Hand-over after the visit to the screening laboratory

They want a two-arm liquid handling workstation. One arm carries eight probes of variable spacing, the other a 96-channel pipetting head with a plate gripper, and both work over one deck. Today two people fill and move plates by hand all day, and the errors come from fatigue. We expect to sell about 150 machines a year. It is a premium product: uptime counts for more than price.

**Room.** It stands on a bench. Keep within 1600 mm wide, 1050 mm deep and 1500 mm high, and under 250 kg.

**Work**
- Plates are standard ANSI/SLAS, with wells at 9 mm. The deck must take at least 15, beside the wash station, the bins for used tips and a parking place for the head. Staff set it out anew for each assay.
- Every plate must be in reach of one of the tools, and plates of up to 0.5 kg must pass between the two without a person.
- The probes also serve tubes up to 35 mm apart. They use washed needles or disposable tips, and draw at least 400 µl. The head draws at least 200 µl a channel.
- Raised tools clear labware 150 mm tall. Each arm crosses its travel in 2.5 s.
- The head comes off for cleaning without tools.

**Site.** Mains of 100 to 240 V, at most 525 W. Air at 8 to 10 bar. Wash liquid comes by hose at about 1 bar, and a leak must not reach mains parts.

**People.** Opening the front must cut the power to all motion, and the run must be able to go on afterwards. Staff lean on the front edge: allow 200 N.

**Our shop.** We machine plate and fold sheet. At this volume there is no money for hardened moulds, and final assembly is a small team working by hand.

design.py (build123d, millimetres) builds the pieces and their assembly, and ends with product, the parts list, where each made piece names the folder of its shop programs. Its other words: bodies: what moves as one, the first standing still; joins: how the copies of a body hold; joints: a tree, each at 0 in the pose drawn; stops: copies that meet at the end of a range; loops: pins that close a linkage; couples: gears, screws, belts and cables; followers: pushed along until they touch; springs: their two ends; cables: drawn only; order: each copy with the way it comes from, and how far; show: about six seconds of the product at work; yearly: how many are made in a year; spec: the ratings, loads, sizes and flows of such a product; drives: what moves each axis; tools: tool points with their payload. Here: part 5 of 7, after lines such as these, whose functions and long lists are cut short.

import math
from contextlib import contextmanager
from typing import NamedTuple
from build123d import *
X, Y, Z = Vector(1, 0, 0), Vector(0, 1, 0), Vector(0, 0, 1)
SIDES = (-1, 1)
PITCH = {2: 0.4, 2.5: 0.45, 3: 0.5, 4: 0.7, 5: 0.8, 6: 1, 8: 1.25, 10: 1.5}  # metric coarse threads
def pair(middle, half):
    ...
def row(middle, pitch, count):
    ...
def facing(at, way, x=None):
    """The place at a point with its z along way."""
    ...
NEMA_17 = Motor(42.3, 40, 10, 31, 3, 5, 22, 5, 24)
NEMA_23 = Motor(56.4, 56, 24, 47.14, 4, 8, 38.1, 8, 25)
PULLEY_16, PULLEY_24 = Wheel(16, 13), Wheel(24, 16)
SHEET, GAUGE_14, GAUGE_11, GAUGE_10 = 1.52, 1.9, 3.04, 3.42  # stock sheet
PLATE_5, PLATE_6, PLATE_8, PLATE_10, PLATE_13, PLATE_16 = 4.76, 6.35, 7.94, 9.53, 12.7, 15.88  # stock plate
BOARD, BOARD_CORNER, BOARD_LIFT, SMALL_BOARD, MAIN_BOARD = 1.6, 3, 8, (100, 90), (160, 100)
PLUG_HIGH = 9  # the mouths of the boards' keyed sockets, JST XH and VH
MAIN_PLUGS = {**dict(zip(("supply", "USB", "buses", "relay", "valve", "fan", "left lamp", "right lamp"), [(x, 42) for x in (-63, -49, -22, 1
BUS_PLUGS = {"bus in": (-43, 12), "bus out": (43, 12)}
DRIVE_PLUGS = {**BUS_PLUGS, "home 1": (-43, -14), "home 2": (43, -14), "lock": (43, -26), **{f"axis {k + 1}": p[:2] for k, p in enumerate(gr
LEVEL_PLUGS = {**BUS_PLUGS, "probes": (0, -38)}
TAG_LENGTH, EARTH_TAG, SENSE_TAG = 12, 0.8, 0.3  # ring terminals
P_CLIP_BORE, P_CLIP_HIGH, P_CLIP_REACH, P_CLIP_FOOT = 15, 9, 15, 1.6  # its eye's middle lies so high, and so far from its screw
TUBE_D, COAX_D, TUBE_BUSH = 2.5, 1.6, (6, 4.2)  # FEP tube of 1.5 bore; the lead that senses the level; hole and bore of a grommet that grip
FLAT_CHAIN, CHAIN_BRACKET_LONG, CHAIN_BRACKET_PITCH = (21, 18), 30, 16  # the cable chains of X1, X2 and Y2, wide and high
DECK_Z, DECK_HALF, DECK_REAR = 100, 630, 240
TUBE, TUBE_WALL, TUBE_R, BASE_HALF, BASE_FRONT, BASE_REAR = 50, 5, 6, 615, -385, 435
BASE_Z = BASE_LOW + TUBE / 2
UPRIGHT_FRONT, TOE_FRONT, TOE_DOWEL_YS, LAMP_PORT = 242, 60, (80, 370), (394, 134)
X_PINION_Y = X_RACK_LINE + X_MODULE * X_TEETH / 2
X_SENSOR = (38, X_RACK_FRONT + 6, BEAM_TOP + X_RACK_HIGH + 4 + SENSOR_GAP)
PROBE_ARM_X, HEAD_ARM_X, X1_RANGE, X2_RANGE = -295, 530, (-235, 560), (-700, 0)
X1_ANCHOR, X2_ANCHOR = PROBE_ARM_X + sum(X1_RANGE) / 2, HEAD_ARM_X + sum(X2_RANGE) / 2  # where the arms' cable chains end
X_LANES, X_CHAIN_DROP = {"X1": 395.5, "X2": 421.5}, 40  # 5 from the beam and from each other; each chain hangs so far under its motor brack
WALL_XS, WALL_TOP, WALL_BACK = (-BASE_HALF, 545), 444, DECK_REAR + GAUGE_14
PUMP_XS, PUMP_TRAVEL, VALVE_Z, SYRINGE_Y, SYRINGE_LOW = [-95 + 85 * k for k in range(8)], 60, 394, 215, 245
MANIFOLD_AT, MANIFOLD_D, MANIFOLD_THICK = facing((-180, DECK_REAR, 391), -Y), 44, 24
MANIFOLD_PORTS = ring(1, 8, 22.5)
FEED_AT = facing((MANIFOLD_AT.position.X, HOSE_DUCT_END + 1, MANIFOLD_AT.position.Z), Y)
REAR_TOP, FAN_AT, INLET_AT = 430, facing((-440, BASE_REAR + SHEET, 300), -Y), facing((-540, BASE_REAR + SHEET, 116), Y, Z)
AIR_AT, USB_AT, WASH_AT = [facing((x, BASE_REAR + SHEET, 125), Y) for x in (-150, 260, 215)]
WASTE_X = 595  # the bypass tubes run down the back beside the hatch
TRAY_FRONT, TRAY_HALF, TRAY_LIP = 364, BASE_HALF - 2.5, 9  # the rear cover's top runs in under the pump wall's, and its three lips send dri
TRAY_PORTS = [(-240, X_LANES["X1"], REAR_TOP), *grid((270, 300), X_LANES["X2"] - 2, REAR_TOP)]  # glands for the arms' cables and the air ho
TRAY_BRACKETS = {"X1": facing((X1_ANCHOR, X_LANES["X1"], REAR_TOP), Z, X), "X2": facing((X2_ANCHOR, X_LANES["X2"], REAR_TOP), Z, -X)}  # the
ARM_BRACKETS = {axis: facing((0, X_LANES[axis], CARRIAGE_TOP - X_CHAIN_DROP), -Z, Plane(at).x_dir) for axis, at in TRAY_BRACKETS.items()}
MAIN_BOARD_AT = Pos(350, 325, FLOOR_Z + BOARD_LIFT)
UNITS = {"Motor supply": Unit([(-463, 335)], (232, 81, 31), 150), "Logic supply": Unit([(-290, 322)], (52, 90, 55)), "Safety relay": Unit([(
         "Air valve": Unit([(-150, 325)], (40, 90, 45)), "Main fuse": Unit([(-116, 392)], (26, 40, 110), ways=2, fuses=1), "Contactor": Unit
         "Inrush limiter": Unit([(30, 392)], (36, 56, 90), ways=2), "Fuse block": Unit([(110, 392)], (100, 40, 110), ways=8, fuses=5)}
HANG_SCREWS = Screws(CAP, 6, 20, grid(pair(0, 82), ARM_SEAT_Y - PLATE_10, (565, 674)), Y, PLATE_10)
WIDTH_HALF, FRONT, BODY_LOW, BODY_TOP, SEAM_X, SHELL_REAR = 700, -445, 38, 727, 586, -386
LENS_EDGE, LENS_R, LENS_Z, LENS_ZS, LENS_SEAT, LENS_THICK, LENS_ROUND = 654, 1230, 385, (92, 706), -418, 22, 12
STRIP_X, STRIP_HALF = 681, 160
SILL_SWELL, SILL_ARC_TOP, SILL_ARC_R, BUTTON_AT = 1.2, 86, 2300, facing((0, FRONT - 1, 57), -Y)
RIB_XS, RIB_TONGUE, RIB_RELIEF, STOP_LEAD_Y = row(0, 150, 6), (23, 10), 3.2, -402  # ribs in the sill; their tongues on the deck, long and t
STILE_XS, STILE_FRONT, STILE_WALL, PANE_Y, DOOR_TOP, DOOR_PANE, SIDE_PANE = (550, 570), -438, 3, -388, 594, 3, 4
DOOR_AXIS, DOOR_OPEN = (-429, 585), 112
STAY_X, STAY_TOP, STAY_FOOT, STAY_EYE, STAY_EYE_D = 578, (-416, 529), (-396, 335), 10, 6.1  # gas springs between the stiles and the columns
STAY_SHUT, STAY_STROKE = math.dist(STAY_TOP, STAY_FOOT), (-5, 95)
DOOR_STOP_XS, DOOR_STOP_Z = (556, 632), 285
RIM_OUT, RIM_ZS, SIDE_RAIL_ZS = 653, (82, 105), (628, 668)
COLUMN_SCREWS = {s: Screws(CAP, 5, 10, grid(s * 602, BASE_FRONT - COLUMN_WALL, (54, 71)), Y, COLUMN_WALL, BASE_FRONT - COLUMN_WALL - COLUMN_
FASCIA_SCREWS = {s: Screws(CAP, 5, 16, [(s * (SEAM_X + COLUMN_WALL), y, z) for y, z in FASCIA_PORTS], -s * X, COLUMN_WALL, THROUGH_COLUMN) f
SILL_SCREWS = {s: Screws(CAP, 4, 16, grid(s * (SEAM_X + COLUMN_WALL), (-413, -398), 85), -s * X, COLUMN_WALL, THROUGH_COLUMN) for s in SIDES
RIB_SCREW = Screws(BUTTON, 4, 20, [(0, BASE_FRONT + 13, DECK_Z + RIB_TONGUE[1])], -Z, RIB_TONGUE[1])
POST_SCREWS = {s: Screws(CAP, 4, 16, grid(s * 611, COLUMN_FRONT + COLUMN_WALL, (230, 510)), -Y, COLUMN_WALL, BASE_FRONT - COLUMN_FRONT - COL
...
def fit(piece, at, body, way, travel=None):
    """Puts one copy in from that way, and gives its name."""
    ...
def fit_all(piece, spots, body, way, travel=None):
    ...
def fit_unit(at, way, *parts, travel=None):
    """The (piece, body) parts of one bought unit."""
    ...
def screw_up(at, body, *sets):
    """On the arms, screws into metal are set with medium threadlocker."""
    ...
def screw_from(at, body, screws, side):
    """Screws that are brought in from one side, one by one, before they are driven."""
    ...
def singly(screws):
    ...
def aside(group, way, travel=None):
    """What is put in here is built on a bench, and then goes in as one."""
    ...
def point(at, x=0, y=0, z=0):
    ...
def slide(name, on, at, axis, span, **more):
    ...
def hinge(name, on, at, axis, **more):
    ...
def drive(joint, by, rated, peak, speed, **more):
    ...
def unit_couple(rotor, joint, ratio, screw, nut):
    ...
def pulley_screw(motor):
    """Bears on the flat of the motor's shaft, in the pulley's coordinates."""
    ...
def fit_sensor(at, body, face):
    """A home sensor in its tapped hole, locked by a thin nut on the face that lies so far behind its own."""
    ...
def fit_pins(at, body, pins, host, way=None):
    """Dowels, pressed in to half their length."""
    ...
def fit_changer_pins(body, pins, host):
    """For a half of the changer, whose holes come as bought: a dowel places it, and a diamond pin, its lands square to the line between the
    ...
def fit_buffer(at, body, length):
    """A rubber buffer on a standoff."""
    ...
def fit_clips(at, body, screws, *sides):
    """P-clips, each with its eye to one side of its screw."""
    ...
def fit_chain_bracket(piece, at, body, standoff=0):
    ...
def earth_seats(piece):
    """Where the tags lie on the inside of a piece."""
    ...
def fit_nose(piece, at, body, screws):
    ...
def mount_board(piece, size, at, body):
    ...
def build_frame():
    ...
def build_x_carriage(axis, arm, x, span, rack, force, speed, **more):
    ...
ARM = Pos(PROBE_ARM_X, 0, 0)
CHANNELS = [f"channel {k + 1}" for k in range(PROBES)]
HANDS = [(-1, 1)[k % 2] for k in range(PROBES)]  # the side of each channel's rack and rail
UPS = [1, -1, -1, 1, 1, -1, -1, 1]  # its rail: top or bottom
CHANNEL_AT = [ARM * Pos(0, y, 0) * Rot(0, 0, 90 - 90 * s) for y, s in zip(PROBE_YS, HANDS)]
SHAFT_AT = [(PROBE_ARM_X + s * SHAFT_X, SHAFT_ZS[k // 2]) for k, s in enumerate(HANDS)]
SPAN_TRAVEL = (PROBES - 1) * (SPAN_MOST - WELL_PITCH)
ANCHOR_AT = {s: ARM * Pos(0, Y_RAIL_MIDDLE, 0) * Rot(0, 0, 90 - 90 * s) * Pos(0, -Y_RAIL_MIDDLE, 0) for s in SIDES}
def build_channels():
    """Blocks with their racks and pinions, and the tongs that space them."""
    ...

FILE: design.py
def build_probe(k):
    at, body = CHANNEL_AT[k], f"probe {k + 1}"
    rack = fit("Z rack", at, body, Z, 320)
    fit("Guide rod", at, body, Z, 320)
    for piece, x in (("Drag pad", -ROD_D / 2), ("Spring plunger", -ROD_D / 2 - DRAG_PAD[1])):
        fit(piece, at * facing((x, 0, DRAG_Z), -X), CHANNELS[k], -HANDS[k] * X, 25)
    joins.append([fit("Stop pin", at * facing((RACK_X + RACK_D / 2, 0, STOP_PIN_Z), -X), body, HANDS[k] * X, 20), rack, "press"])  # the probe homes against its block
    fit("Rack cap", at, body, Z)
    with aside(body, -Z):
        holder = fit("Probe holder", at, body, Z)
        joins.append([fit("Holder bush", at * facing((PORT_X, 0, PORT_Z), X), body, -HANDS[k] * X, 15), holder, "snap"])
        fit("Sense tag", at * facing((0, 0, STEM_SEAT), Z, -X), body, -Z, 10)
        with aside(f"tip {k + 1}", -Z, 25):
            stem = fit("Probe stem", at, body, -Z)
            adapter, needle = fit("Tip adapter", at * Pos(0, 0, ADAPTER_LOW), body, -Z), fit("Needle", at, body, -Z, 130)
        joins.extend([[adapter, stem, "braze"], [needle, adapter, "braze"]])
    screw_up(at, body, CAP_SCREW, HOLDER_SCREW)
    slide(f"Z{k + 1}", CHANNELS[k], point(at, RACK_X, 0, MID_Z), Z, (-PROBE_TRAVEL, 0), moves=body)
    return rack


def build_probe_arm():
    arm = "probe arm"
    fit("Probe back plate", ARM, arm, Y)
    fit_clips(ARM, arm, TUBE_CLIP_SCREWS, -X, X)
    over = ARM * Pos(0, 0, 2 * MID_Z) * Rot(0, 180, 0)
    fit_all("Probe side plate", [ARM, over], arm, -Y)
    screw_up(ARM, arm, SIDE_BACK_SCREWS)
    for (s, up), at in Y_RAILS.items():
        fit("Probe Y rail", ARM * at, arm, up * Z)
        screw_up(ARM * at, arm, Y_RAIL_SCREWS)
    with aside("Z motors", Z, 200):
        fit("Z motor plate", ARM, arm, -Y)
        motors, couplings = [], []
        for k, (x, z) in enumerate(SHAFT_AT):
            motors.append(fit_unit(facing((x, Z_MOTOR_Y, z), -Y), Y, ("Stepper 17", arm), ("Stepper 17 shaft", f"shaft {k + 1}")))
        screw_up(ARM, arm, *Z_MOTOR_SCREWS)
        for k, (x, z) in enumerate(SHAFT_AT):
            couplings.append(fit("Shaft coupling", facing((x, SHAFT_REAR, z), -Y), f"shaft {k + 1}", -Y))
            joins.append([couplings[k], motors[k][1], "clamp"])
        for p in Y1_REAR_BUFFERS:
            fit_buffer(ARM * facing(p, -Y), arm, Y1_REAR_STANDOFF)
    screw_up(ARM, arm, *MOTOR_PLATE_SCREWS)
    for k in reversed(range(PROBES)):
        fit("Rail block 9", ARM * Y_RAILS[HANDS[k], UPS[k]] * Pos(PROBE_YS[k] - Y_RAIL_MIDDLE, 0, 0), CHANNELS[k], -Y, 520)
    with aside("channels", -Y, 520):
        pinions = build_channels()
    ears = [at if up > 0 else at * UPSIDE_DOWN for at, up in zip(CHANNEL_AT, UPS)]
    for k, at in enumerate(ears):
        fit("Channel ear" if 0 < k < PROBES - 1 else "Drive ear", at, CHANNELS[k], {"path": [tuple(Z * 15 * UPS[k]), tuple(X * 100 * HANDS[k])]})
        screw_up(at, CHANNELS[k], EAR_SCREWS)
    with aside("probe front", -Y):
        front = fit("Probe front plate", ARM, arm, Y)
        fit_all("Large buffer", [ARM * facing(p, Y) for p in Y1_FRONT_BUFFERS], arm, Y, 15)
    screw_up(ARM, arm, SIDE_FRONT_SCREWS)
    for k, (x, z) in enumerate(SHAFT_AT):
        seat, body = facing((x, SHAFT_FRONT + SHAFT_BEARING_WIDE, z), -Y), f"shaft {k + 1}"
        with aside(body, -Y, 530):  # journal and bearing are pressed on with the bar held in a collet, close to its end
            shaft = fit("Square shaft", facing((x, SHAFT_REAR, z), -Y), body, -Y)
            journal = fit("Shaft journal", seat, body, -Y)
            outer, inner = fit_unit(seat, -Y, ("Shaft bearing outer", arm), ("Shaft bearing inner", body))
        joins.extend([[outer, front, "press"], [inner, journal, "press"], [journal, shaft, "press"], [couplings[k], shaft, "clamp"]])
        hinge(f"shaft {k + 1}", arm, (x, Z_MOTOR_Y, z), Y)
        couples.append({"follows": f"shaft {k + 1}", "drive": f"pinion {k + 1}", "ratio": 1, "between": [shaft, pinions[k]]})
        drive(f"Z{k + 1}", motors[k], 40, 80, 300)
    for k, at in enumerate(ears):  # each block has now lined up on its shaft
        screw_up(at, CHANNELS[k], EAR_CARRIAGE_SCREWS)
    with aside("Y motors", Z):
        fit("Motor shelf", ARM, arm, Z)
        y_motors = [fit_unit(ARM * at, Z, ("Stepper 17", arm), ("Stepper 17 shaft", f"{axis} pulley")) for at, axis in zip(Y_MOTORS, ("span", "Y1"))]
        screw_up(ARM, arm, *Y_MOTOR_SCREWS)
    screw_up(ARM, arm, SHELF_SCREWS)
    fit_sensor(ARM * facing(Y1_SENSOR, X), arm, SIDE_X + PLATE_10 - Y1_SENSOR[0])
    for s, k, axis, motor in zip(SIDES, (0, PROBES - 1), ("span", "Y1"), y_motors):
        side, rear, nose = ARM * Pos((s - 1) * BELT_X, 0, 0), (PROBE_ARM_X + s * BELT_X, Y_MOTOR_Y, BELT_Z), (PROBE_ARM_X + s * BELT_X, IDLER_Y, BELT_Z)
        wheel = fit("Pulley 16", Pos(rear), f"{axis} pulley", -Z, 20)
        screw_up(facing(rear, Z, Plane(Y_MOTORS[0]).x_dir), f"{axis} pulley", pulley_screw(NEMA_17))
        fit("Idler bracket", side, arm, Z)
        screw_up(side, arm, IDLER_BRACKET_SCREWS)
        _, idler = fit_unit(Pos(nose), Z, ("Idler axle", arm), ("Idler 16", f"{axis} idler"))
        screw_up(side, arm, IDLER_SCREW)
        band = fit("Probe Y belt", facing(nose, Z, Y), arm, {"in_place": "wound"})  # looped over the pulleys with the motor slid forward; it runs with its clamp, and is drawn at rest
        clamp = fit("Belt clamp", CHANNEL_AT[k], CHANNELS[k], Z)
        screw_up(CHANNEL_AT[k], CHANNELS[k], CLAMP_SCREWS)
        hinge(f"{axis} pulley", arm, rear, Z)
        hinge(f"{axis} idler", arm, nose, Z)
        couples.append({"follows": f"{axis} pulley", "drive": axis, "ratio": -s * math.degrees(1 / PULLEY_16.r), "between": [wheel, clamp], "belt": band})
        couples.append({"follows": f"{axis} idler", "drive": f"{axis} pulley", "between": [idler, wheel], "belt": band})
        drive(axis, motor, 27, 54, 400 if s > 0 else 50, **({} if s > 0 else {"with": "Y1"}))
    slide("Y1", arm, point(CHANNEL_AT[-1], Y_RAIL_X, 0, BLOCK_TOP), Y, (-Y1_TRAVEL, 0), moves=CHANNELS[-1])
    for k in range(PROBES - 1):
        slide(CHANNELS[k] if k else "span", CHANNELS[-1], point(CHANNEL_AT[k], Y_RAIL_X, 0, MID_Z + UPS[k] * (BLOCK_TOP - MID_Z)), Y, (-SPAN_TRAVEL * (1 - k / (PROBES - 1)), 0), moves=CHANNELS[k])


def close_probe_arm():
    arm = "probe arm"
    with aside("board panel", Z, 120):
        fit("Board panel", ARM, arm, Y)
        for piece, at in zip(["Drive board"] * 3 + ["Level board"], ARM_BOARDS):
            mount_board(piece, SMALL_BOARD, ARM * at, arm)
    screw_up(ARM, arm, PANEL_SCREWS)
    for (s, at), hand in zip(ANCHOR_AT.items(), ("Left", "Right")):
        fit_all(f"Standoff {ANCHOR_STANDOFF}", [at * facing((SIDE_X + PLATE_10, y, z), X) for _, y, z in ANCHOR_SCREWS.at], arm, s * X, 15)
        with aside(f"{hand} tube anchor", s * X, 40):
            anchor, out = fit("Tube anchor", at, arm, s * X), Vector(s * ANCHOR_WAY.X, 0, ANCHOR_WAY.Z)
            joins.extend([bush, anchor, "snap"] for bush in fit_all("Anchor bush", [at * facing(p, -ANCHOR_WAY, Y) for p in ANCHOR_EYES], arm, out, 10))
        screw_up(at, arm, ANCHOR_SCREWS)
    fit_nose("Probe nose", ARM, arm, PROBE_NOSE_SCREWS)
    for s, hand in zip(SIDES, ("Left", "Right")):
        with aside(f"{hand} probe cover", s * X, 100):
            cover = fit(f"{hand} probe cover", ARM, arm, Z)
            if s > 0:
                joins.append([fit("Port blank", ARM, arm, -X, 20), cover, "glue"])
            fit("Tower collar", ARM * Pos((s - 1) * sum(COLLAR_X) / 2, 0, 0), arm, Z)
            screw_up(ARM, arm, COLLAR_SCREWS[s])
        screw_up(ARM, arm, ARM_COVER_SCREWS[s])
    with aside("vented tower", Z, 360):
        fit("Vented tower", ARM, arm, Z)
        fit("Vented tower lid", ARM, arm, Y, 200)
        screw_up(ARM, arm, *VENTED_LID_SCREWS)
    screw_up(ARM, arm, *VENTED_SCREWS)


TOWER = Pos(HEAD_ARM_X, 0, 0)
HEAD = TOWER * Pos(0, HEAD_Y, 0)
ON_SCREW = TOWER * Pos(0, SCREW_Y, 0)


def build_tower():
    tower, ram, spindle = "tower", "ram", "ball screw"
    fit_pins(TOWER, tower, CHEEK_PINS, fit("Saddle", TOWER, tower, Z))
    fit_chain_bracket("Y2 chain bracket", TOWER * SADDLE_BRACKET, tower, Y2_CHAIN_DROP)
    cheeks = fit_all("Tower cheek", [TOWER, TOWER * Pos(-PILLAR_HALF - CHEEK_OUT, 0, 0)], tower, Z)
    clamp = fit("Y2 belt clamp", TOWER, tower, -Z)
    screw_up(TOWER, tower, CHEEK_FOOT_SCREWS, Y2_CLAMP_SCREWS)
    with aside("ram", Z, 240):
        fit("Ram", TOWER, ram, Z)
        screw_up(TOWER, ram, Z_FLAG)
        for at in RAM_RAILS:
            fit("Ram rail", TOWER * at, ram, Y)
            screw_up(TOWER * at, ram, RAM_RAIL_SCREWS)
        for z in reversed(RAM_BLOCK_ZS):
            fit_all("Rail block 15", [TOWER * at * Pos(z - RAM_RAIL_MIDDLE, 0, 0) for at in RAM_RAILS], tower, -Z, 240)
        fit("Tower pillar", TOWER, tower, Y)
        screw_up(TOWER, tower, RAM_BLOCK_SCREWS)
    for pins, cheek in zip(PILLAR_PINS, reversed(cheeks)):
        fit_pins(TOWER, tower, pins, cheek, -pins.way)
    screw_up(TOWER, tower, *PILLAR_SCREWS)
    fit_sensor(TOWER * facing(Z_SENSOR, -X), tower, CHEEK_OUT + Z_SENSOR[0])
    with aside("ball screw", Z, 350):
        fit("Nut plate", TOWER, tower, Z)
        screw, nut = fit_unit(ON_SCREW, -Z, ("Ball screw", spindle), ("Ball nut", tower), travel=340)
        screw_up(TOWER, tower, BALL_NUT_SCREWS)
    screw_up(TOWER, tower, NUT_PLATE_SCREWS)
    fit("Screw bracket", TOWER, ram, Z, 80)
    screw_up(TOWER, ram, BRACKET_SCREWS)
    _, rings = fit_unit(ON_SCREW, Z, ("Support housing", ram), ("Support rings", spindle), travel=70)
    screw_up(TOWER, ram, SUPPORT_SCREWS)
    coupling = fit("Bellows coupling", ON_SCREW * Pos(0, 0, COUPLING_Z), spindle, Z)
    fit_all("Stool leg", [TOWER * Pos(x, y, BRACKET_TOP) for x, y, _ in STOOL_SCREWS.at], ram, Z)
    with aside("Z motor", Z):
        fit("Motor stool", TOWER, ram, Z)
        motor = fit_unit(TOWER * Z_MOTOR, Z, ("Braked stepper 23", ram), ("Braked stepper 23 shaft", spindle))
        screw_up(TOWER, ram, RAM_MOTOR_SCREWS)
    screw_up(TOWER, ram, STOOL_SCREWS)
    fit("Hood mast", TOWER, ram, Z)
    screw_up(TOWER, ram, MAST_SCREWS)
    mount_board("Drive board", SMALL_BOARD, TOWER * RAM_BOARD, ram)
    joins.append([rings, screw, "press"])  # a sliding fit, drawn against the screw's shoulder by the support's lock nut
    joins.extend([[coupling, screw, "clamp"], [coupling, motor[1], "clamp"]])
    slide("Z head", tower, point(TOWER, RAM_RAIL_X, PILLAR_Y, RAM_BLOCK_ZS[0]), Z, (-HEAD_TRAVEL, 0), moves=ram)
    hinge(spindle, ram, point(ON_SCREW, z=BRACKET_TOP), Z)
    unit_couple(spindle, "Z head", 360 / SCREW_LEAD, screw, nut)
    drive("Z head", motor, 450, 1300, 100, brake=True)
    return clamp


def build_gripper():
    ram, lift, rotor = "ram", "gripper lift", "gripper screw"
    fit("Gripper hanger", HEAD, lift, -Z)
    for piece, at, screws in (("Gripper rail", GRIP_RAIL, GRIP_RAIL_SCREWS), ("Lift rail", LIFT_RAIL, LIFT_RAIL_SCREWS)):
        fit(piece, HEAD * at, lift, Y)
        screw_up(HEAD * at, lift, screws)
    with aside("gripper motor", Y):
        fit("Gripper bracket", HEAD, lift, X)
        motor = fit_unit(HEAD * GRIP_MOTOR, -X, ("Gripper motor", lift), ("Gripper screw", rotor), travel=80)
        screw_up(HEAD, lift, GRIP_MOTOR_SCREWS)
    screw_up(HEAD, lift, GRIP_BRACKET_SCREWS)
    for z in LIFT_BLOCK_ZS:
        fit("Rail block 9", HEAD * LIFT_RAIL * Pos(z - LIFT_RAIL.position.Z, 0, 0), ram, Z, LIFT_RAIL_LENGTH + 10)
    fit("Lift plate", HEAD, ram, Y)
    screw_up(HEAD, ram, LIFT_BLOCK_SCREWS)
    cylinder = fit_unit(HEAD, Z, ("Lift cylinder", ram), ("Lift rod", lift))
    slide(lift, ram, point(HEAD, 0, FINGER_SEAT, LIFT_BLOCK_ZS[0]), Z, (-LIFT_TRAVEL, 0))
    drive(lift, cylinder, 40, 65, 40)
    hinge(rotor, lift, point(HEAD * GRIP_MOTOR), X)
    nuts = []
    for s, hand in zip(SIDES, ("Left", "Right")):
        body = f"{hand.lower()} finger"
        fit("Rail block 9", HEAD * GRIP_RAIL * Pos(s * FINGER_X, 0, 0), body, s * X, 40)
        with aside(body, s * X, 40):
            jaw = fit(f"{hand} finger", HEAD, body, Y)
            nuts.append(fit("Finger nut", HEAD * facing((s * (FINGER_X - 10), *GRIP_AXIS), s * X), body, s * X))
            screw_up(HEAD * Pos((s - 1) * FINGER_X, 0, 0), body, FINGER_NUT_SCREW)
            pad = fit("Finger pad", HEAD * Pos(s * (OPENING_MOST + PAD) / 2 - PAD / 2, 0, 0), body, -s * X)
        screw_up(HEAD * Pos((s - 1) * FINGER_X, 0, 0), body, FINGER_SCREWS)
        joins.append([pad, jaw, "glue"])
        slide("gripper" if s > 0 else body, lift, point(HEAD, s * FINGER_X, FINGER_SEAT, GRIP_RAIL_Z), X, sorted((0, -s * FINGER_TRAVEL)), moves=body)
    unit_couple(rotor, "gripper", -360 / FINGER_LEAD, motor[1], nuts[1])
    unit_couple("left finger", rotor, FINGER_LEAD / 360, nuts[0], motor[1])
    drive("gripper", motor, 30, 70, 25)


def build_head():
    ram, plunger, rotor = "ram", "plunger", "plunger screw"
    block = fit("Cylinder block", HEAD, ram, Z)
    joins.extend([nozzle, block, "press"] for nozzle in fit_all("Nozzle", [HEAD * Pos(*p) for p in wells(STEP_Z)], ram, -Z, 8))
    fit_all("Tip seal", [HEAD * Pos(*p) for p in wells(TIP_SEAL_Z)], ram, -Z, 8)
    fit("Head tag", HEAD, ram, -Y)
    fit_all("Piston seal", [HEAD * Pos(*p) for p in wells(FLANGE_ZS[1] - SEAL_SEAT / 2)], ram, Z, 5)
    fit("Seal retainer", HEAD, ram, Z)
    posts = fit_all("Head post", [HEAD * Pos(x, y, z - POST_SEAT) for x, y, z in HEAD_POSTS], ram, Z)
    screw_up(HEAD, ram, RETAINER_SCREWS, POST_LOW_SCREWS, HEAD_TAG_SCREWS)
    fit("Stripper", HEAD, "stripper", -Z)
    coils = fit_all("Stripper spring", [HEAD * Pos(x, y, FLANGE_ZS[1]) for x, y, _ in STRIPPER_RODS], ram, Z)
    pushers = fit_all("Stripper rod", [HEAD * Pos(*p) for p in STRIPPER_RODS], "stripper", Z)
    springs.extend({"copy": coil, "from": [ram, point(HEAD, x, y, FLANGE_ZS[1])], "to": ["stripper", point(HEAD, x, y, z + ROD_SHOULDER)]} for coil, (x, y, z) in zip(coils, STRIPPER_RODS))
    with aside("pistons", Z, 100):
        plate = fit("Piston plate", HEAD, plunger, Z)
        joins.extend([bush, plate, "press"] for bush in fit_all("Post bush", [HEAD * Pos(x, y, PISTON_PLATE_ZS[0]) for x, y, _ in HEAD_POSTS], plunger, Z, 20))
        fit_all("Piston", [HEAD * Pos(*p) for p in wells(PISTON_PLATE_ZS[1])], plunger, Z)
        fit("Piston keeper", HEAD, plunger, Z)
        screw_up(HEAD, plunger, KEEPER_SCREWS)
        fit("Nut spacer", HEAD, plunger, Z)
        nut = fit("Plunger nut", HEAD, plunger, Z)
        fit("Standoff 50", HEAD * Pos(*PLUNGER_SENSOR[:2], PISTON_PLATE_ZS[1]), plunger, Z, 15)
        screw_up(HEAD, plunger, PLUNGER_NUT_SCREWS, PLUNGER_FLAG)
    for k in (0, 3):
        joins.append([fit("Post collar", HEAD * Pos(*HEAD_POSTS[k][:2], PISTON_PLATE_ZS[1] + PLUNGER_STOP), ram, Z, 80), posts[k], "clamp"])
    with aside("plunger drive", Z):
        fit_pins(HEAD, ram, YOKE_PINS, fit("Head top plate", HEAD, ram, Z))
        fit_sensor(HEAD * Pos(*PLUNGER_SENSOR), ram, HEAD_TOP - PLUNGER_SENSOR[2])
        motor = fit_unit(HEAD * PLUNGER_MOTOR, Z, ("Plunger motor", ram), ("Plunger screw", rotor))
        fit_changer_pins(ram, TOOL_SIDE_PINS, fit("Head yoke", HEAD, ram, Z, 80))
        fit("Changer tool side", HEAD, ram, Z)
        screw_up(HEAD, ram, PLUNGER_MOTOR_SCREWS, YOKE_SCREWS, TOOL_SIDE_SCREWS)
    screw_up(HEAD, ram, POST_TOP_SCREWS)
    slide(plunger, ram, point(HEAD, z=PISTON_PLATE_ZS[0]), Z, (-PLUNGER_TRAVEL, 0))
    slide("stripper", ram, point(HEAD, z=STEP_Z), Z, (-EJECT_TRAVEL, 0))
    hinge(rotor, ram, point(HEAD * PLUNGER_MOTOR), Z)
    followers.append({"joint": "stripper", "between": [pushers[0], plate], "toward": 1})
    unit_couple(rotor, plunger, -360 / 2, motor[1], nut)
    drive(plunger, motor, 500, 1000, 20)  # seals, stripper springs and 96 tips take 440 N together

def build_head_arm():
    arm = "head arm"
    rear, nose = facing(point(TOWER, Y2_BELT_X, Y2_MOTOR_Y, Y2_BELT_Z), -X, Plane(Y2_MOTOR).x_dir), facing(point(TOWER, Y2_BELT_X, Y2_IDLER_Y, Y2_BELT_Z), -X)
    fit("Head back plate", TOWER, arm, Y)
    fit_clips(TOWER, arm, PLATE_CLIP_SCREW, X)
    with aside("Y2 motor", -Y):
        fit("Y2 motor plate", TOWER, arm, X)
        motor = fit_unit(TOWER * Y2_MOTOR, -X, ("Stepper 23", arm), ("Stepper 23 shaft", "Y2 pulley"))
        screw_up(TOWER, arm, Y2_MOTOR_SCREWS)
        wheel = fit("Pulley 24", rear, "Y2 pulley", X)
        screw_up(rear, "Y2 pulley", pulley_screw(NEMA_23))
    screw_up(TOWER, arm, Y2_PLATE_SCREWS)
    for s, hand, at in zip(SIDES, ("Left", "Right"), Y2_RAILS):
        fit(f"{hand} girder", TOWER, arm, -Y)
        screw_up(TOWER, arm, GIRDER_BACK_SCREWS[s])
        fit("Tower Y rail", TOWER * at, arm, Z)
        screw_up(TOWER * at, arm, Y2_RAIL_SCREWS)
    for p in Y2_REAR_BUFFERS:
        fit_buffer(TOWER * facing(p, -Y), arm, Y2_REAR_STANDOFF)
    for y in reversed(Y2_BLOCK_YS):
        fit_all("Rail block 15", [TOWER * at * Pos(y - Y2_RAIL_MIDDLE, 0, 0) for at in Y2_RAILS], "tower", -Y, 200)
    _, idler = fit_unit(nose, -X, ("Idler axle", arm), ("Idler 24", "Y2 idler"))
    screw_up(TOWER, arm, Y2_IDLER_SCREW)
    with aside("tower", Z, 100):
        clamp = build_tower()
    screw_up(TOWER, "tower", SADDLE_SCREWS)
    band = fit("Tower Y belt", nose, arm, {"in_place": "wound"})  # slid sideways into its clamp and over the pulleys; it runs with the clamp, and is drawn at rest
    with aside("dock", -Z, 160):
        dock = fit("Dock plate", HEAD, "ram", Z)
        fit_changer_pins("ram", ARM_SIDE_PINS, dock)
        fit_pins(HEAD, "ram", DOCK_PINS, dock)
        fit_all("Buffer", [HEAD * Pos(*p) for p in RAM_BUFFERS], "ram", Z, 15)
        fit("Changer arm side", HEAD, "ram", -Z)
        screw_up(HEAD, "ram", ARM_SIDE_SCREWS)
        with aside("gripper", -Z):
            build_gripper()
        screw_up(HEAD, "ram", LIFT_PLATE_SCREWS, LIFT_SCREWS)
    screw_up(HEAD, "ram", DOCK_SCREWS)
    slide("Y2", arm, point(TOWER, Y2_RAIL_X, SADDLE_Y, SADDLE_Z), Y, (0, Y2_TRAVEL), moves="tower")
    hinge("Y2 pulley", arm, rear.position, X)
    hinge("Y2 idler", arm, nose.position, X)
    couples.append({"follows": "Y2 pulley", "drive": "Y2", "ratio": -math.degrees(1 / PULLEY_24.r), "between": [wheel, clamp], "belt": band})
    couples.append({"follows": "Y2 idler", "drive": "Y2 pulley", "between": [idler, wheel], "belt": band})
    drive("Y2", motor, 50, 100, 300)


def close_head_arm():
    arm, tower, ram = "head arm", "tower", "ram"
    with aside("chain shelf", -Z, 90):
        fit("Chain shelf", TOWER, arm, Z)
        fit_chain_bracket("Y2 chain bracket", TOWER * SHELF_BRACKET, arm)
    screw_up(TOWER, arm, CHAIN_SHELF_SCREWS)
    with aside("head", -Z, 120):
        build_head()
    for s, length in zip(SIDES, SLEEVE_STANDOFFS):
        fit_all(f"Standoff {length}", [TOWER * facing((s * CHEEK_OUT, y, z), s * X) for y, z in SLEEVE_SPOTS], tower, s * X, 15)
    with aside("sleeve", -Y, 200):
        sleeve_copy = fit("Tower sleeve", TOWER, tower, -Y)
        fit("Sleeve strap", TOWER, tower, -Y, 90)
        screw_up(TOWER, tower, *STRAP_SCREWS)
        for s in STRAP_SCREWS:
            fit_all("Nut M3", [TOWER * facing(Vector(p) + s.way * s.grip, s.way) for p in s.at], tower, s.way, 8)
        joins.append([fit("Cable bush", TOWER * facing((SLEEVE_XS[1] - SHEET, *CHAIN_PORT), X), tower, -X, 25), sleeve_copy, "snap"])
    fit("Sleeve back", TOWER, tower, Y)
    screw_up(TOWER, tower, *SLEEVE_SCREWS, *SLEEVE_BACK_SCREWS)
    joins.extend([plug, sleeve_copy, "snap"] for plug in fit_all("Blanking grommet", [TOWER * facing(p, -Y) for p in GROMMETS], tower, -Y, 15))
    fit_all("Duct spacer", [TOWER * facing((CHEEK_OUT, y, z), X) for _, y, z in DUCT_SCREWS.at], tower, X)
    fit("Chain duct", TOWER, tower, X)
    fit("Chain fixed end", TOWER, tower, Z)
    screw_up(TOWER, tower, DUCT_SCREWS, CHAIN_DUCT_SCREWS)
    with aside("hood", Z, 350):
        hood = fit("Hood", TOWER, ram, Z)
        joins.append([fit("Sheet bush", TOWER * facing((HOOD_XS[1] - SHEET, CHAIN_FRONT, HOOD_PORT_Z), X), ram, -X, 15), hood, "snap"])
        fit("Chain shroud", TOWER, ram, X)
        fit("Chain moving end", TOWER, ram, Z)
        screw_up(TOWER, ram, SHROUD_SCREWS, CHAIN_HOOD_SCREWS)
        fit("Hood lid", TOWER, ram, Y, 200)
        screw_up(TOWER, ram, *HOOD_SCREWS)
    screw_up(TOWER, ram, HOOD_TOP_SCREWS)
    with aside("head front", -Y):
        fit("Head front plate", TOWER, arm, -Y)
        for p in Y2_BUFFERS:
            fit_buffer(TOWER * facing(p, Y), arm, Y2_BUFFER_STANDOFF)
        fit_nose("Head nose", TOWER, arm, HEAD_NOSE_SCREWS)
    fit("Head guard", TOWER, arm, -X)
    screw_up(TOWER, arm, BROW_SCREWS, GUARD_SCREWS)


def build_stay(s, body):
    top, foot = Vector(s * STAY_X, *STAY_TOP), Vector(s * STAY_X, *STAY_FOOT)
    along = (foot - top).normalized()
    with aside(body, s * X, 30):
        fit_unit(facing(top, along), s * X, ("Stay cylinder", body), ("Stay rod", f"{body} rod"))
        fit("Stay pin", facing((s * SEAM_X, *STAY_TOP), s * X), "frame", -s * X, 20)
        fit("Stay pin", facing((s * STILE_XS[1], *STAY_FOOT), -s * X), "door", s * X, 20)
    screw_up(HOME, "door", STAY_FOOT_SCREWS[s])
    hinge(body, "frame", top, X)
    slide(f"{body} rod", body, top, along, STAY_STROKE)
    loops.append({"between": [f"{body} rod", "door"], "at": tuple(foot), "axis": tuple(X)})


def build_enclosure():
    hands = list(zip(SIDES, ("Left", "Right")))
    for s, hand in hands:
        with aside(f"{hand} column", s * X, 110):
            fit(f"{hand} column", HOME, "frame", -Y)
            fit(f"{hand} side rail", HOME, "frame", Y)
            screw_up(HOME, "frame", RAIL_FRONT_SCREWS[s])
        screw_up(HOME, "frame", COLUMN_SCREWS[s], RAIL_REAR_SCREWS[s])
    fit("Door switch", HOME, "frame", Y, 30)
    door_stops = fit_all("Door stop", [HOME, Pos(0, 0, 2 * DOOR_STOP_Z) * Rot(0, 180, 0)], "frame", Y, 30)
    screw_up(HOME, "frame", SWITCH_SCREWS, *DOOR_STOP_SCREWS.values())
    with aside("sill", -Y):
        sill = fit("Sill", HOME, "frame", -Y)
        blocks = fit_all("Sill block", [HOME, Pos(0, 0, 2 * SILL_SCREWS[1].at[0][2]) * Rot(0, 180, 0)], "frame", Y)
        blocks += fit_all("Sill rib", [Pos(x, 0, 0) for x in RIB_XS], "frame", Y, 70)
        bezel = fit("Button bezel", HOME, "frame", -Y)
        button, _ = fit_unit(BUTTON_AT, -Y, ("Stop button", "frame"), ("Stop button cap", "frame"))
        fit("Stop button nut", BUTTON_AT * Pos(0, 0, -22), "frame", Y, 30)
        joins.extend([piece, sill, "glue"] for piece in blocks + [bezel])
    screw_up(HOME, "frame", *[RIB_SCREW.seen_from(Pos(-x, 0, 0)) for x in RIB_XS])
    fascia = fit("Fascia", HOME, "frame", -Y)
    joins.append([fit("Nameplate", HOME, "frame", -Y), fascia, "glue"])
    screw_up(HOME, "frame", *SILL_SCREWS.values(), *FASCIA_SCREWS.values())
    with aside("door", -Y, 80):
        pane = fit("Door pane", HOME, "door", Y)
        for _, hand in hands:
            fit(f"{hand} stile", HOME, "door", -Y)
        fit_all("Door rail", [HOME, DOOR_TURNED], "door", -Y)
        fit("Door actuator", HOME, "door", -Z, 80)
        screw_up(HOME, "door", *DOOR_CORNER_SCREWS.values(), DOOR_SCREWS, DOOR_RAIL_SCREWS, DOOR_RAIL_SCREWS.seen_from(DOOR_TURNED), ACTUATOR_SCREWS)
        for s, hand in hands:
            friction = fit_unit(HOME, s * X, (f"{hand} hinge case", "frame"), (f"{hand} hinge leaf", "door"))
            screw_up(HOME, "door", LEAF_SCREWS[s])
            build_stay(s, f"{hand.lower()} stay")
    screw_up(HOME, "frame", *HINGE_SCREWS.values(), *STAY_TOP_SCREWS.values())
    hinge("door", "frame", (0, *DOOR_AXIS), X, range=[-DOOR_OPEN, 0], holds_by=friction)  # the gas springs carry all but 3 of its 9.7 N m, and the hinges hold 8
    stops.append({"joint": "door", "at": 0, "between": [pane, door_stops[0]]})
    for s, hand in hands:
        with aside(f"{hand} post", -Y, 80):
            shell = fit(f"{hand} post", HOME, "frame", -Y)
            blocks = fit_all("Post block", [Pos(Vector(p) - Vector(POST_SCREWS[1].at[0])) for p in POST_SCREWS[s].at], "frame", Y, 70)
            strip = fit("LED strip", Pos(s * STRIP_X, LENS_SEAT, LENS_Z), "frame", -Y)
            joins.extend([piece, shell, "glue"] for piece in blocks + [strip])
            fit(f"{hand} lens", HOME, "frame", -Y)
            screw_up(HOME, "frame", LENS_SCREWS[s])
        screw_from(HOME, "frame", POST_SCREWS[s], lambda x, y, z: X * s * 130)
        fit("Deck rim", Pos((s - 1) * (DECK_HALF + RIM_OUT) / 2, 0, 0), "frame", s * X)
        fit("Side pane", Pos((s - 1) * (RIM_OUT + SIDE_PANE / 2), 0, 0), "frame", s * X)
        screw_up(HOME, "frame", PANE_TOP_SCREWS[s], PANE_LOW_SCREWS[s])


def lay_out_deck():
    on = lambda spot, z=0: Pos(*spot, DECK_Z + z)
    for k, spot in enumerate(TILE_SPOTS):
        with aside(f"tile {k + 1}", Z):
            tile = fit("Plate tile", on(spot), "frame", Z)
            joins.extend([peg, tile, "press"] for peg in fit_all("Dowel", [on(spot, -PEG_OUT) * Pos(x, y, 0) for x, y, _ in TILE_PEGS], "frame", Z, 35))
            for x in CLIP_XS:
                fit("Tile clip", on(spot) * Pos(x, CLIP_Y, 0), "frame", -Y)
                screw_up(on(spot) * Pos(x, CLIP_Y, 0), "frame", CLIP_SCREW)
        screw_up(on(spot), "frame", TILE_SCREWS)
        loads = fit_all("Microplate", [on(spot, NEST_Z)], "frame", Z) if k else fit_all("Trough", [on(spot, TILE_HIGH) * Pos(x, 0, 0) for x in TROUGH_XS], "frame", Z)
        joins.extend([load, tile, "rests"] for load in loads)
    joins.extend([tub, "Deck-1", "rests"] for tub in fit_all("Tip bin", [on(spot) for spot in BIN_SPOTS], "frame", Z, 90))
    stands = [(piece, spot, high, STAND_SCREWS, STAND_PEGS, "Tip tray") for piece, spot, high in STANDS]
    for k, (piece, spot, high, screws, pegs, load) in enumerate(stands + [("Tip frame", FRAME_SPOT, FRAME_STAND, FRAME_SCREWS, FRAME_PEGS, "Grey tip tray")]):
        with aside(f"stand {k + 1}", Z):
            stand = fit(piece, on(spot), "frame", Z)
            joins.extend([peg, stand, "press"] for peg in fit_all("Stand peg", [on(spot) * Pos(*p) for p in pegs], "frame", Z, 15))
        screw_up(on(spot), "frame", screws)
        joins.append([fit(load, on(spot, high), "frame", Z), stand, "rests"])
    fit_pins(on(DOCK_SPOT), "frame", HEAD_DOCK_PINS, "Deck-1")
    with aside("head dock", Z):
        dock = fit("Head dock", on(DOCK_SPOT), "frame", Z)
        joins.extend([peg, dock, "press"] for peg in fit_all("Dock peg", [on(DOCK_SPOT) * Pos(*p) for p in DOCK_PEGS], "frame", Z, 10))
        fit_sensor(on(DOCK_SPOT) * facing(DOCK_SENSOR, -Z), "frame", DOCK_SENSOR[2] - DOCK_HIGH + GAUGE_11)
    screw_up(on(DOCK_SPOT), "frame", HEAD_DOCK_SCREWS)
    fit("Tip comb", on(COMB_SPOT), "frame", Z)
    screw_up(on(COMB_SPOT), "frame", COMB_SCREWS)
    joins.append([fit("Reservoir", on(TUB_SPOT), "frame", Z), "Deck-1", "rests"])


x_rack = build_frame()
lay_out_deck()
build_x_carriage("X1", "probe arm", PROBE_ARM_X, X1_RANGE, x_rack, 75, 500)
build_x_carriage("X2", "head arm", HEAD_ARM_X, X2_RANGE, x_rack, 105, 400, after={"X1": X1_RANGE[0]})  # the arms share both rails
with aside("probe arm", -Y, 60):
    build_probe_arm()
screw_up(ARM, "probe arm", *singly(HANG_SCREWS))
close_probe_arm()
with aside("head arm", -Y, 60):
    build_head_arm()
screw_up(TOWER, "head arm", *singly(HANG_SCREWS))
close_head_arm()
build_enclosure()


def run(body, at, *corners, r=12):
    """The stations of a cable that is fast to one body: straight between its corners, and round each to radius r."""
    spots = [(at * Pos(*p)).position for p in corners]
    stations = []
    for k, (a, b) in enumerate(zip(spots, spots[1:])):
        way, room = (b - a).normalized(), min(r, (b - a).length * 0.45)
        stations += [[body, tuple(a + way * room * (k > 0)), tuple(way)], [body, tuple(b - way * room * (k < len(spots) - 2)), tuple(way)]]
    return stations


def passing(body, at, *spots):
    """Stations from pairs of a point and the way in which the cable passes it."""
    return [[body, point(at, *p), tuple((at * Pos(Vector(way).normalized())).position - at.position)] for p, way in spots]


def cable(d, finish, *runs):
    """Between two runs it hangs free."""
    return {"d": d, "finish": finish, "through": [station for stations in runs for station in stations]}


def plug(board, spot, lift=20):
    """The last two corners of a lead that goes into a board's socket."""
    return point(board, *spot, PLUG_HIGH + lift), point(board, *spot, PLUG_HIGH)


def terminal(name, k, lift=30, copy=0):
    x, y, z = UNITS[name].terminals[k]
    return [point(UNITS[name].places[copy], x, y, z + up) for up in (lift, 0)]


def back(corners):
    return list(corners)[::-1]


LEAD, MAINS, EARTH, FEP, AIR = "black rubber", "#8a8a8c plastic", "#9bc53d plastic", "#b4b5ba plastic", "#3b78c4 plastic"
LOOM_Y, TUBE_Z = 394, WALL_TOP + 4


def frame_wiring():
    on_frame = lambda d, finish, *corners: cable(d, finish, run("frame", HOME, *corners, r=3.5 * d))
    to_main = lambda name, z: [(point(MAIN_BOARD_AT, *MAIN_PLUGS[name])[0], LOOM_Y, z), *plug(MAIN_BOARD_AT, MAIN_PLUGS[name], z - MAIN_BOARD_AT.position.Z - PLUG_HIGH)]
    up_to = lambda z, name, k, copy=0: back(terminal(name, k, z - terminal(name, k)[1][2], copy))
    inlet = lambda k: [point(INLET_AT, 0, 7 * k, -24), point(INLET_AT, 0, 7 * k, -24 - 30)]
    under_deck = [(FLOOR_PORT[0], SWITCH_PORT[1], 75), (*FLOOR_PORT, 75), (*FLOOR_PORT, 240)]
    yield on_frame(6, MAINS, *inlet(-1), (-547, 380, 170), *terminal("Motor supply", 0, 58))
    yield on_frame(6, MAINS, *inlet(1), (-533, 382, 195), *terminal("Logic supply", 0, 60))
    to_tag = lambda at: [point(at, TAG_LENGTH + 8, 0, 26), point(at, TAG_LENGTH + 8, 0, 2), point(at, TAG_LENGTH - 4, 0, 2)]
    *bonds, main = earth_seats("Electronics floor")
    yield on_frame(3, EARTH, *inlet(0), (-500, 400, 140), (-320, 400, 140), *to_tag(main))
    through_floor = [(FLOOR_PORT[0], FLOOR_PORT[1] - 5, z) for z in (160, 61)]
    for at, piece in zip(bonds, ("Pump wall", "Left upright", "Deck", "Rear cover", "Rear hatch")):
        yield on_frame(3, EARTH, *back(to_tag(at)), point(at, TAG_LENGTH + 8, 0, 70), *through_floor * (piece == "Deck"), *to_tag(earth_seats(piece)[0]))
    for d, z, start, end in [(5, 250, ("Motor supply", 3), ("Main fuse", 0)), (5, 230, ("Main fuse", 1), ("Contactor", 1)), (5, 215, ("Contactor", 2), ("Contactor", 1, 1)),  # the motor rail, 6 mm2
                             (5, 215, ("Contactor", 2, 1), ("Inrush limiter", 0)), (5, 230, ("Inrush limiter", 1), ("Fuse block", 0)), (5, 256, ("Motor supply", 2), ("Fuse block", 1)),
                             (4, 238, ("Safety relay", 3), ("Contactor", 0)), (4, 243, ("Safety relay", 3), ("Contactor", 0, 1)),  # coils and mirror contacts
                             (4, 228, ("Logic supply", 1), ("Safety relay", 0)), (4, 262, ("Logic supply", 2), ("Fuse block", 2))]:
        yield on_frame(d, LEAD, *up_to(z, *start), *back(up_to(z, *end)))
    for d, z, start, name in [(4, 268, ("Logic supply", 3), "supply"), (5, 232, ("Fuse block", 7), "buses"), (4, 273, ("Safety relay", 2), "relay"), (3, 278, ("Air valve", 3), "valve")]:
        yield on_frame(d, LEAD, *up_to(z, *start), *to_main(name, z))
    yield on_frame(3, LEAD, point(FAN_AT, 40, 0, 20), point(FAN_AT, 70, 0, 20), (-360, LOOM_Y, 200), (-330, LOOM_Y, 283), *to_main("fan", 283))  # with slack, to be unplugged as the hatch comes off
    yield on_frame(4, LEAD, point(USB_AT, z=-26), point(USB_AT, z=-44), *to_main("USB", 140))
    yield on_frame(5, LEAD, point(WASH_AT, z=-26), point(WASH_AT, z=-60), (WASH_AT.position.X, LOOM_Y, 238), *back(up_to(238, "Fuse block", 6)))
    dock = (DOCK_SPOT[0] + DOCK_SENSOR[0], DOCK_SPOT[1] + DOCK_SENSOR[1])
    yield on_frame(3, LEAD, (*dock, DECK_Z + DOCK_SENSOR[2] - 34), (*dock, 72), (*DOCK_FLOOR_PORT, 72), (*DOCK_FLOOR_PORT, 128), *plug(MAIN_BOARD_AT, MAIN_PLUGS["dock"]))
    yield on_frame(6, AIR, point(AIR_AT, z=-26), (AIR_AT.position.X, 370, AIR_AT.position.Z - 5))
    yield on_frame(4, LEAD, point(BUTTON_AT, z=-42), (0, -392, 57), (-40, STOP_LEAD_Y, BASE_Z), (FLOOR_PORT[0], STOP_LEAD_Y, BASE_Z), (FLOOR_PORT[0], -300, BASE_Z), *under_deck[1:], *terminal("Safety relay", 1, 44))
    yield on_frame(4, LEAD, (-590, BASE_FRONT + 6, 148), (-590, BASE_FRONT + 6, 112), (*SWITCH_PORT, 112), (*SWITCH_PORT, 75), *[(x - 5, y, z) for x, y, z in under_deck], *terminal("Safety relay", 1, 38))
    for s, name in zip(SIDES, ("left lamp", "right lamp")):
        z = LENS_Z - STRIP_HALF - 6
        yield on_frame(3, LEAD, (s * STRIP_X, LENS_SEAT - 1, z), (s * STRIP_X, -400, z), (s * 660, -400, 70), (s * 640, -360, 70), (s * 640, 300, 70), (s * 640, *LAMP_PORT),
                       (s * 595, *LAMP_PORT), (s * 595, LOOM_Y, 222), *to_main(name, 222))
    yield on_frame(5, LEAD, *up_to(250, "Fuse block", 3), (PUMP_XS[0] - 12, LOOM_Y, 250), (PUMP_XS[0] - 12, LOOM_Y, 300), (PUMP_XS[0] - 12, 360, 300))
    for a, b in zip(PUMP_XS, PUMP_XS[1:]):
        yield on_frame(5, LEAD, (a + 12, 360, 300), (a + 12, LOOM_Y, 300), (b - 12, LOOM_Y, 300), (b - 12, 360, 300))


def over_wall(x, y):
    return [(x, SYRINGE_Y + 8, TUBE_Z - 4), (x, DECK_REAR + 12, TUBE_Z), (x, y, TUBE_Z)]

def pump_tubes():
    cx, _, cz = MANIFOLD_AT.position
    for k, (x, (u, v)) in enumerate(zip(PUMP_XS, MANIFOLD_PORTS)):
        port = lambda r: (cx + r * u, DECK_REAR - MANIFOLD_THICK + 7, cz + r * v)
        fan = min(math.copysign({2: 14, 1: 40, -1: 52, -2: 76}[round(2.2 * v)], u), 57)  # on the right they stay clear of the first valve
        swing = [(cx + fan, SYRINGE_Y + 8, port(52)[2])] if v < 0 else []
        yield cable(TUBE_D, FEP, run("frame", HOME, port(MANIFOLD_D / 2 + 8), port(44 if v > 0 else 52), *swing, *over_wall(cx + fan, 275 + 3 * k), *back(over_wall(x - 30, 275 + 3 * k)),
                                     (x - 44, SYRINGE_Y, VALVE_Z), (x - 26, SYRINGE_Y, VALVE_Z), r=26))
        lane, down = WASTE_X + 5 * u, BASE_REAR + SHEET + P_CLIP_HIGH + 5 * v
        yield cable(TUBE_D, FEP, run("frame", HOME, (x + 26, SYRINGE_Y, VALVE_Z), (x + 44, SYRINGE_Y, VALVE_Z), *over_wall(x + 36, 326 - 3 * k), *[(PUMP_XS[-1] + 15 + 3 * k, 326 - 3 * k, TUBE_Z)] * (x < PUMP_XS[-1]),
                                     (PUMP_XS[-1] + 15 + 3 * k, TRAY_FRONT + 10, TUBE_Z), (lane, BASE_REAR - 20, TUBE_Z), (lane, down, TUBE_Z), (lane, down, 25), r=26))  # bypass, to the waste bottle
    yield cable(9, FEP, run("frame", FEED_AT, (0, 0, 8), (0, 0, 22)))  # system liquid, from the wash pump
    yield cable(9, FEP, run("frame", HOME, (*BOWL_SPOT, DECK_Z - 5), (*BOWL_SPOT, 25), (-300, BOWL_SPOT[1], 25), (-300, BASE_REAR, 25), r=35))  # wash bowl's drain


def in_bracket(at, end, u=0, v=0):
    """A cable's place at one end of a chain's bracket: u across it, v away from its foot."""
    return point(at, end * CHAIN_BRACKET_LONG / 2, u, FLAT_CHAIN[1] / 2 + v)


def x_loop(body, at, axis, lead, x, r, u=0, v=0):
    """By the corners of lead to the bracket on the tray, and through the rolling chain to the bracket on the arm; u and v are its place in the chain."""
    low, (mouth, y, z) = TRAY_BRACKETS[axis], in_bracket(ARM_BRACKETS[axis], 1, -u, v)
    return [run("frame", HOME, *lead, in_bracket(low, -3, u, v), in_bracket(low, 1, u, v), r=r), run(body, at, (mouth, y, z), (x, y, z), (x, y, 716), (x, 372, 716), r=r)[:-1]]


def flat_chain(*ends):
    """Between two (body, bracket) ends. Its links are drawn as two strands that fill their width"""
    wide, high = FLAT_CHAIN
    for u in pair(0, (wide - high) / 2):
        yield cable(high, "#1b1b1c plastic", [[body, in_bracket(at, 1, s * u), tuple(Plane(at).x_dir * -s)] for s, (body, at) in zip(SIDES, ends)])


def up_tray(k, high, over):
    """Up through a gland in the tray, and over toward its chain."""
    x, y, z = TRAY_PORTS[k]
    return [(x, y, z - 100), (x, y, z + high), (x + over, y, z + high)]


def probe_arm_wiring():
    arm = "probe arm"
    on_arm = lambda d, *corners: cable(d, LEAD, run(arm, ARM, *corners, r=3.5 * d))
    left, upper, right, level = ARM_BOARDS
    through_shelf = lambda s, y: [(s * 66, y, 770), (s * 38, y, 770), (s * 38, y, 825)]
    into_tower = lambda x, z: [(x, 372, 716), (x, 290, 716), (x / 3, 280, z), (x / 3, 236, z)]
    yield from flat_chain(("frame", TRAY_BRACKETS["X1"]), (arm, ARM * ARM_BRACKETS["X1"]))
    yield cable(8, LEAD, *x_loop(arm, ARM, "X1", back(terminal("Fuse block", 4, 140)) + up_tray(0, 55, 50), -50, 26, 4),
                run(arm, ARM, *into_tower(-50, 812), (-17, 212, 850), *plug(left, BUS_PLUGS["bus in"], 28), r=26))
    for a, b in ((left, right), (right, upper), (upper, level)):
        yield on_arm(5, *back(plug(a, BUS_PLUGS["bus out"], 30)), *plug(b, BUS_PLUGS["bus in"], 30))
    yield on_arm(5, *back(plug(level, BUS_PLUGS["bus out"], 30)), (28, 210, 830), (28, 280, 830), (10, 280, 802), (10, X_PINION_Y - 25.5, 802))
    for k, s in enumerate(HANDS):
        y, z = 210 + 5.5 * (k // 2), MID_Z + (SHAFT_ZS[k // 2] - MID_Z) * 0.76
        yield on_arm(4, (s * (SHAFT_X + NEMA_17.side / 2), y, z), (s * 66, y, z), *through_shelf(s, y), *plug(right if s > 0 else left, DRIVE_PLUGS[f"axis {k // 2 + 1}"]))
    for s, axis in zip(SIDES, ("axis 1", "axis 3")):
        yield on_arm(4, (s * BELT_X, Y_MOTOR_Y, SHELF_Z + PLATE_6 + NEMA_17.long + NEMA_17.back), (s * BELT_X, 205, 880), *plug(upper, DRIVE_PLUGS[axis], 34))
    yield on_arm(3, (*X_SENSOR[:2], X_SENSOR[2] + 34), (*X_SENSOR[:2], 750), (0, 280, 830), (0, 215, 830), *plug(upper, DRIVE_PLUGS["home 1"], 24))
    yield on_arm(3, (Y1_SENSOR[0] + 34, *Y1_SENSOR[1:]), (98, *Y1_SENSOR[1:]), (98, 204, 730), (66, 204, 745), *through_shelf(1, 204), *plug(upper, DRIVE_PLUGS["home 2"], 34))
    for k, (x, s) in enumerate(zip(PUMP_XS, HANDS)):
        y, lane, up_at, in_chain = 345 + 3 * k, 84 + 3 * (k // 2), -58 - 2.5 * k, (-3 - 3 * (k % 2), row(1, 2.8, 4)[k // 2])
        from_pump = [(x, SYRINGE_Y, VALVE_Z + 26), (x, SYRINGE_Y, TUBE_Z), (x, y, TUBE_Z + 3), (X1_ANCHOR - 85, y, TUBE_Z + 3), (X1_ANCHOR - 85, X_LANES["X1"] + in_chain[0], TUBE_Z + 3)]
        down = lambda w: [(-s * 38, 236 - w, 812), (-s * 38, 236 - w, 770), (-s * 66, 238 - w, 770), (-s * lane, 238 - w, 730), (-s * lane, 238 - w, 536 + w)]
        eye = ANCHOR_EYES[k // 2 if s < 0 else -1 - k // 2]

        def to_probe(u):
            """Along the cover and through the anchor's eye; then the free loop, in a spiral wrap, to the holder's grommet."""
            at, (x, y, z), behind = ANCHOR_AT[-s], eye + Y * u, eye + Y * u - ANCHOR_WAY * (28 - 3 * (k // 2))
            return [passing(arm, at, (behind - Y * 14 * s, (0, s, 0)), (behind + ANCHOR_WAY * 14, ANCHOR_WAY), (Vector(x, y, z) + ANCHOR_WAY * 3, ANCHOR_WAY), ((x - 19, y, z - 107), (0.6, 0, -0.8))),
                    passing(f"probe {k + 1}", CHANNEL_AT[k], ((PORT_X - 6, 0, PORT_Z + u), X), ((HOLDER_WINDOW[0][0] + 2, 0, PORT_Z + u), X))]

        yield cable(TUBE_D, FEP, *x_loop(arm, ARM, "X1", from_pump, up_at, 14, *in_chain), run(arm, ARM, *into_tower(up_at, 812), *down(0), (-s * 100, 180, 536), (-s * 100, 150, 536), r=14), *to_probe(COAX_D / 2),
                    passing(f"probe {k + 1}", CHANNEL_AT[k], ((0, 0, NEEDLE_TOP), -Z), ((0, 0, NEEDLE_TOP - NEEDLE_GRIP), -Z)))
        yield cable(COAX_D, FEP, run(arm, ARM, *back(plug(level, (LEVEL_PLUGS["probes"][0] + row(0, 5, PROBES)[k], LEVEL_PLUGS["probes"][1]))), (0, 220, 835), *down(3), (-s * 100, 180, 539), (-s * 100, 150, 539), r=8),
                    *to_probe(-TUBE_D / 2), passing(f"probe {k + 1}", CHANNEL_AT[k], ((COAX_X + 3, 0, PORT_Z - 7), -Z), ((COAX_X, 0, HOLDER_WINDOW[1][0]), -Z), ((COAX_X, 0, STEM_SEAT), -Z)))


def head_arm_wiring():
    arm, tower, ram = "head arm", "tower", "ram"
    on = lambda body, d, *corners: cable(d, LEAD, run(body, TOWER, *corners, r=3.5 * d))
    x2_plug = lambda y: [(25.5, y, 802), (55, y, 802)]
    y2_plug = lambda x: [(x, Y2_MOTOR_Y + 10, 715), (x, Y2_MOTOR_Y + 10, Y2_BELT_Z + 25.2)]
    clip_x, clip_y, shelf_z = PLATE_CLIP_SCREW.at[0][0] + P_CLIP_REACH, BACK_Y - P_CLIP_HIGH, CHAIN_SHELF_TOP + FLAT_CHAIN[1] / 2
    saddle_z = in_bracket(SADDLE_BRACKET, 1)[2]
    y2_loop = lambda u: [run(arm, TOWER, (clip_x + u, clip_y, 715), (clip_x + u, clip_y, shelf_z), (Y2_LANE + u, 170, shelf_z), in_bracket(SHELF_BRACKET, 1, u), r=24),
                         run(tower, TOWER, in_bracket(SADDLE_BRACKET, 1, -u), (Y2_LANE + u, -172, saddle_z), (-35 + u, -172, saddle_z), (-35 + u, -172, CHAIN_PORT[1]), r=21)[:-1]]
    up_duct = lambda w: [(60, CHAIN_PORT[0] + w / 2, CHAIN_PORT[1]), (CHAIN_X + w, CHAIN_PORT[0] + w / 2, CHAIN_PORT[1]), (CHAIN_X + w, CHAIN_REAR, 850), (CHAIN_X + w, CHAIN_REAR, CHAIN_Z - HEAD_TRAVEL / 2)]
    crown = lambda w: [[ram, point(TOWER, CHAIN_X + w, CHAIN_REAR, CHAIN_Z), (0, 0, 1)], [ram, point(TOWER, CHAIN_X + w, CHAIN_REAR - CHAIN_R, CHAIN_Z + CHAIN_R), (0, -1, 0)]]
    into_hood = lambda w: [(CHAIN_X + w, CHAIN_FRONT, CHAIN_Z), (CHAIN_X + w, CHAIN_FRONT, HOOD_PORT_Z - 0.8 * w), (85, CHAIN_FRONT, HOOD_PORT_Z - 0.8 * w)]
    down_ram = lambda x, y=42: [(x, -288, 1110), (x, -288, 1060), (x, -252, 1010), (x, -252, RAM_LOW + 4), (x, HEAD_Y + y, RAM_LOW + 4)]
    at_changer = (CHANGER_JOINT + DOCK_Z) / 2
    yield from flat_chain(("frame", TRAY_BRACKETS["X2"]), (arm, TOWER * ARM_BRACKETS["X2"]))
    yield from flat_chain((arm, TOWER * SHELF_BRACKET), (tower, TOWER * SADDLE_BRACKET))
    yield cable(8, LEAD, *x_loop(arm, TOWER, "X2", back(terminal("Fuse block", 5, 140)) + up_tray(1, 55, -40), 55, 26, -3.5), run(arm, TOWER, (55, 372, 716), (55, 348, 730), *back(x2_plug(348)), r=26))
    yield on(arm, 7, *x2_plug(326), (55, 300, 715), *y2_plug(6))
    yield on(arm, 3, (*X_SENSOR[:2], X_SENSOR[2] + 34), (*X_SENSOR[:2], 740), *back(x2_plug(316)))
    yield cable(7, LEAD, run(arm, TOWER, *back(y2_plug(-10)), (clip_x + 3.5, clip_y, 715), r=22)[:-1], *y2_loop(3.5), run(tower, TOWER, *up_duct(0), r=22), crown(0),
                run(ram, TOWER, *into_hood(0), (85, -286, 1200), *plug(RAM_BOARD, BUS_PLUGS["bus out"], 26), r=22))
    yield cable(6, AIR, *x_loop(arm, TOWER, "X2", back(terminal("Air valve", 0, 200)) + [(-100, 415, 330)] + up_tray(2, 68, -60), 68, 20, 4.2),
                run(arm, TOWER, (68, 372, 716), (68, 245, 722), (-40, 245, 722), r=20), *y2_loop(-3.5), run(tower, TOWER, *up_duct(-9), r=20), crown(-9),
                run(ram, TOWER, *into_hood(-9), (75, -288, 1115), *down_ram(-11, 46), (-11, HEAD_Y + 46, at_changer - 6), (-11, HEAD_Y + 28, at_changer - 6), r=20))
    yield cable(3, LEAD, run(tower, TOWER, (Z_SENSOR[0] - 34, *Z_SENSOR[1:]), (-122, *Z_SENSOR[1:]), (-122, -174, Z_SENSOR[2]), (-50, -174, Z_SENSOR[2]), (30, -172, CHAIN_PORT[1]), *up_duct(9)), crown(9),
                run(ram, TOWER, *into_hood(9), (80, -280, 1180), *plug(RAM_BOARD, DRIVE_PLUGS["home 2"])))
    yield on(ram, 5, *back(plug(RAM_BOARD, BUS_PLUGS["bus in"])), (-80, -282, 1285), (-80, SCREW_Y, 1285), (-25.2, SCREW_Y, 1285))
    for d, name, x in ((4, "axis 1", -4), (3, "home 1", 0), (3, "lock", -15.5)):
        yield on(ram, d, *back(plug(RAM_BOARD, DRIVE_PLUGS[name], 26)), *down_ram(x), (x, HEAD_Y + 42, at_changer - 6), (x, HEAD_Y + math.sqrt(CHANGER_D ** 2 / 4 - x ** 2), at_changer - 6))
    from_changer = lambda x, z: [(x, HEAD_Y - CHANGER_D / 2, YOKE_TOP + 5), (x, HEAD_Y - 46, YOKE_TOP + 5), (x, HEAD_Y - 46, z)]
    yield on(ram, 4, *from_changer(0, YOKE_TOP - 22), (0, HEAD_Y - 25.2, YOKE_TOP - 22))
    yield on(ram, 3, *from_changer(5, 595), (PLUNGER_SENSOR[0], HEAD_Y - 46, 595), (PLUNGER_SENSOR[0], HEAD_Y, 595), (PLUNGER_SENSOR[0], HEAD_Y, PLUNGER_SENSOR[2] + 34))
    yield on(ram, 4, *back(plug(RAM_BOARD, DRIVE_PLUGS["axis 2"], 26)), *down_ram(12), (12, HEAD_Y + 42, 650), (12, HEAD_Y + LIFT_AT[1], 650), (LIFT_AT[0] - LIFT_SIDE / 2, HEAD_Y + LIFT_AT[1], 650))
    yield cable(4, LEAD, run(ram, TOWER, *back(plug(RAM_BOARD, DRIVE_PLUGS["axis 3"], 26)), *down_ram(6), (6, HEAD_Y + 42, 640), (-40, HEAD_Y + 60, 640), (-40, HEAD_Y + 72, 600), r=14),
                run("gripper lift", HEAD, (-40, GRIP_AXIS[0], 500), (-40, GRIP_AXIS[0], 470), (-16, GRIP_AXIS[0], 470), (-16, GRIP_AXIS[0], GRIP_AXIS[1] + 11), r=14))
    for w in pair(0, 9.5):  # the chain's rolling links are drawn as two strands
        yield cable(CHAIN_THICK, "#1b1b1c plastic", [[tower, point(TOWER, CHAIN_X + w, CHAIN_REAR, CHAIN_Z - HEAD_TRAVEL / 2), (0, 0, 1)]], crown(w), [[ram, point(TOWER, CHAIN_X + w, CHAIN_FRONT, CHAIN_Z), (0, 0, -1)]])


cables = [*frame_wiring(), *pump_tubes(), *probe_arm_wiring(), *head_arm_wiring()]


# ---------------------------------------------------------------- the pieces
def made(material, finish, *names, **more):
    return {name: {"folder": name.lower().replace(" ", "_"), "material": material, "finish": finish, **more} for name in names}


def bought(name, material, finish, grams, threads=(), **more):
    return {"bought": name, "material": material, "finish": finish, "grams": grams, **({"threads": list(threads)} if threads else {}), **more}


def thread(points, way, m, length, male=False, pitch=None):
    return [{"male": male, "d": m, "pitch": pitch or PITCH[m], "from": tuple(Vector(p)), "to": tuple(Vector(p) + way * length)} for p in points]


def takes(screws, length):
    """The threads in a bought part that a joint's screws go into."""
    return thread([Vector(p) + screws.way * screws.grip for p in screws.at], screws.way, screws.m, length)


def motor_unit(piece, name, motor, grams, shaft=None):
    return {piece: bought(name, "laminated steel", "black paint", grams, thread(motor.holes, -Z, motor.m, motor.deep)), shaft or f"{piece} shaft": bought(name, "stainless steel 303", "ground steel", round(motor.d ** 2 * (motor.shaft + 20) * 0.006))}


def guide_unit(guide, name, block, grams, per_metre, **rails):
    return {block: bought(name, "bearing steel", "ground steel", grams, thread(guide.holes, -Z, guide.block_m, guide.deep)),
            **{piece.replace("_", " "): bought(name, "bearing steel", "ground steel", round(length * per_metre)) for piece, length in rails.items()}}


ALU, ALU_SHEET, EXTRUDED, STAINLESS, WETTED, ACETAL = "aluminium 6061-T6", "aluminium 5052-H32", "aluminium 6063-T6", "stainless steel 304", "stainless steel 316", "acetal (POM)"
WHITE, GREY, BLACK, DARK = "#efeff2 paint", "#dcdce0 paint", "#232326 paint", "#55565a paint"
PUMP = "syringe pump module with three-way valve, lead screw stepper and driver, 60 mm stroke, 500 microlitre syringe, 24 V 0.8 A, RS-485"
STOP = "emergency stop button 16 mm, latching, 2 NC, 24 V 3 A"
GRIP = "lead screw stepper motor NEMA 11 with encoder, left and right thread 5 x 2 and two nuts, 0.06 N m, 24 V 0.7 A"
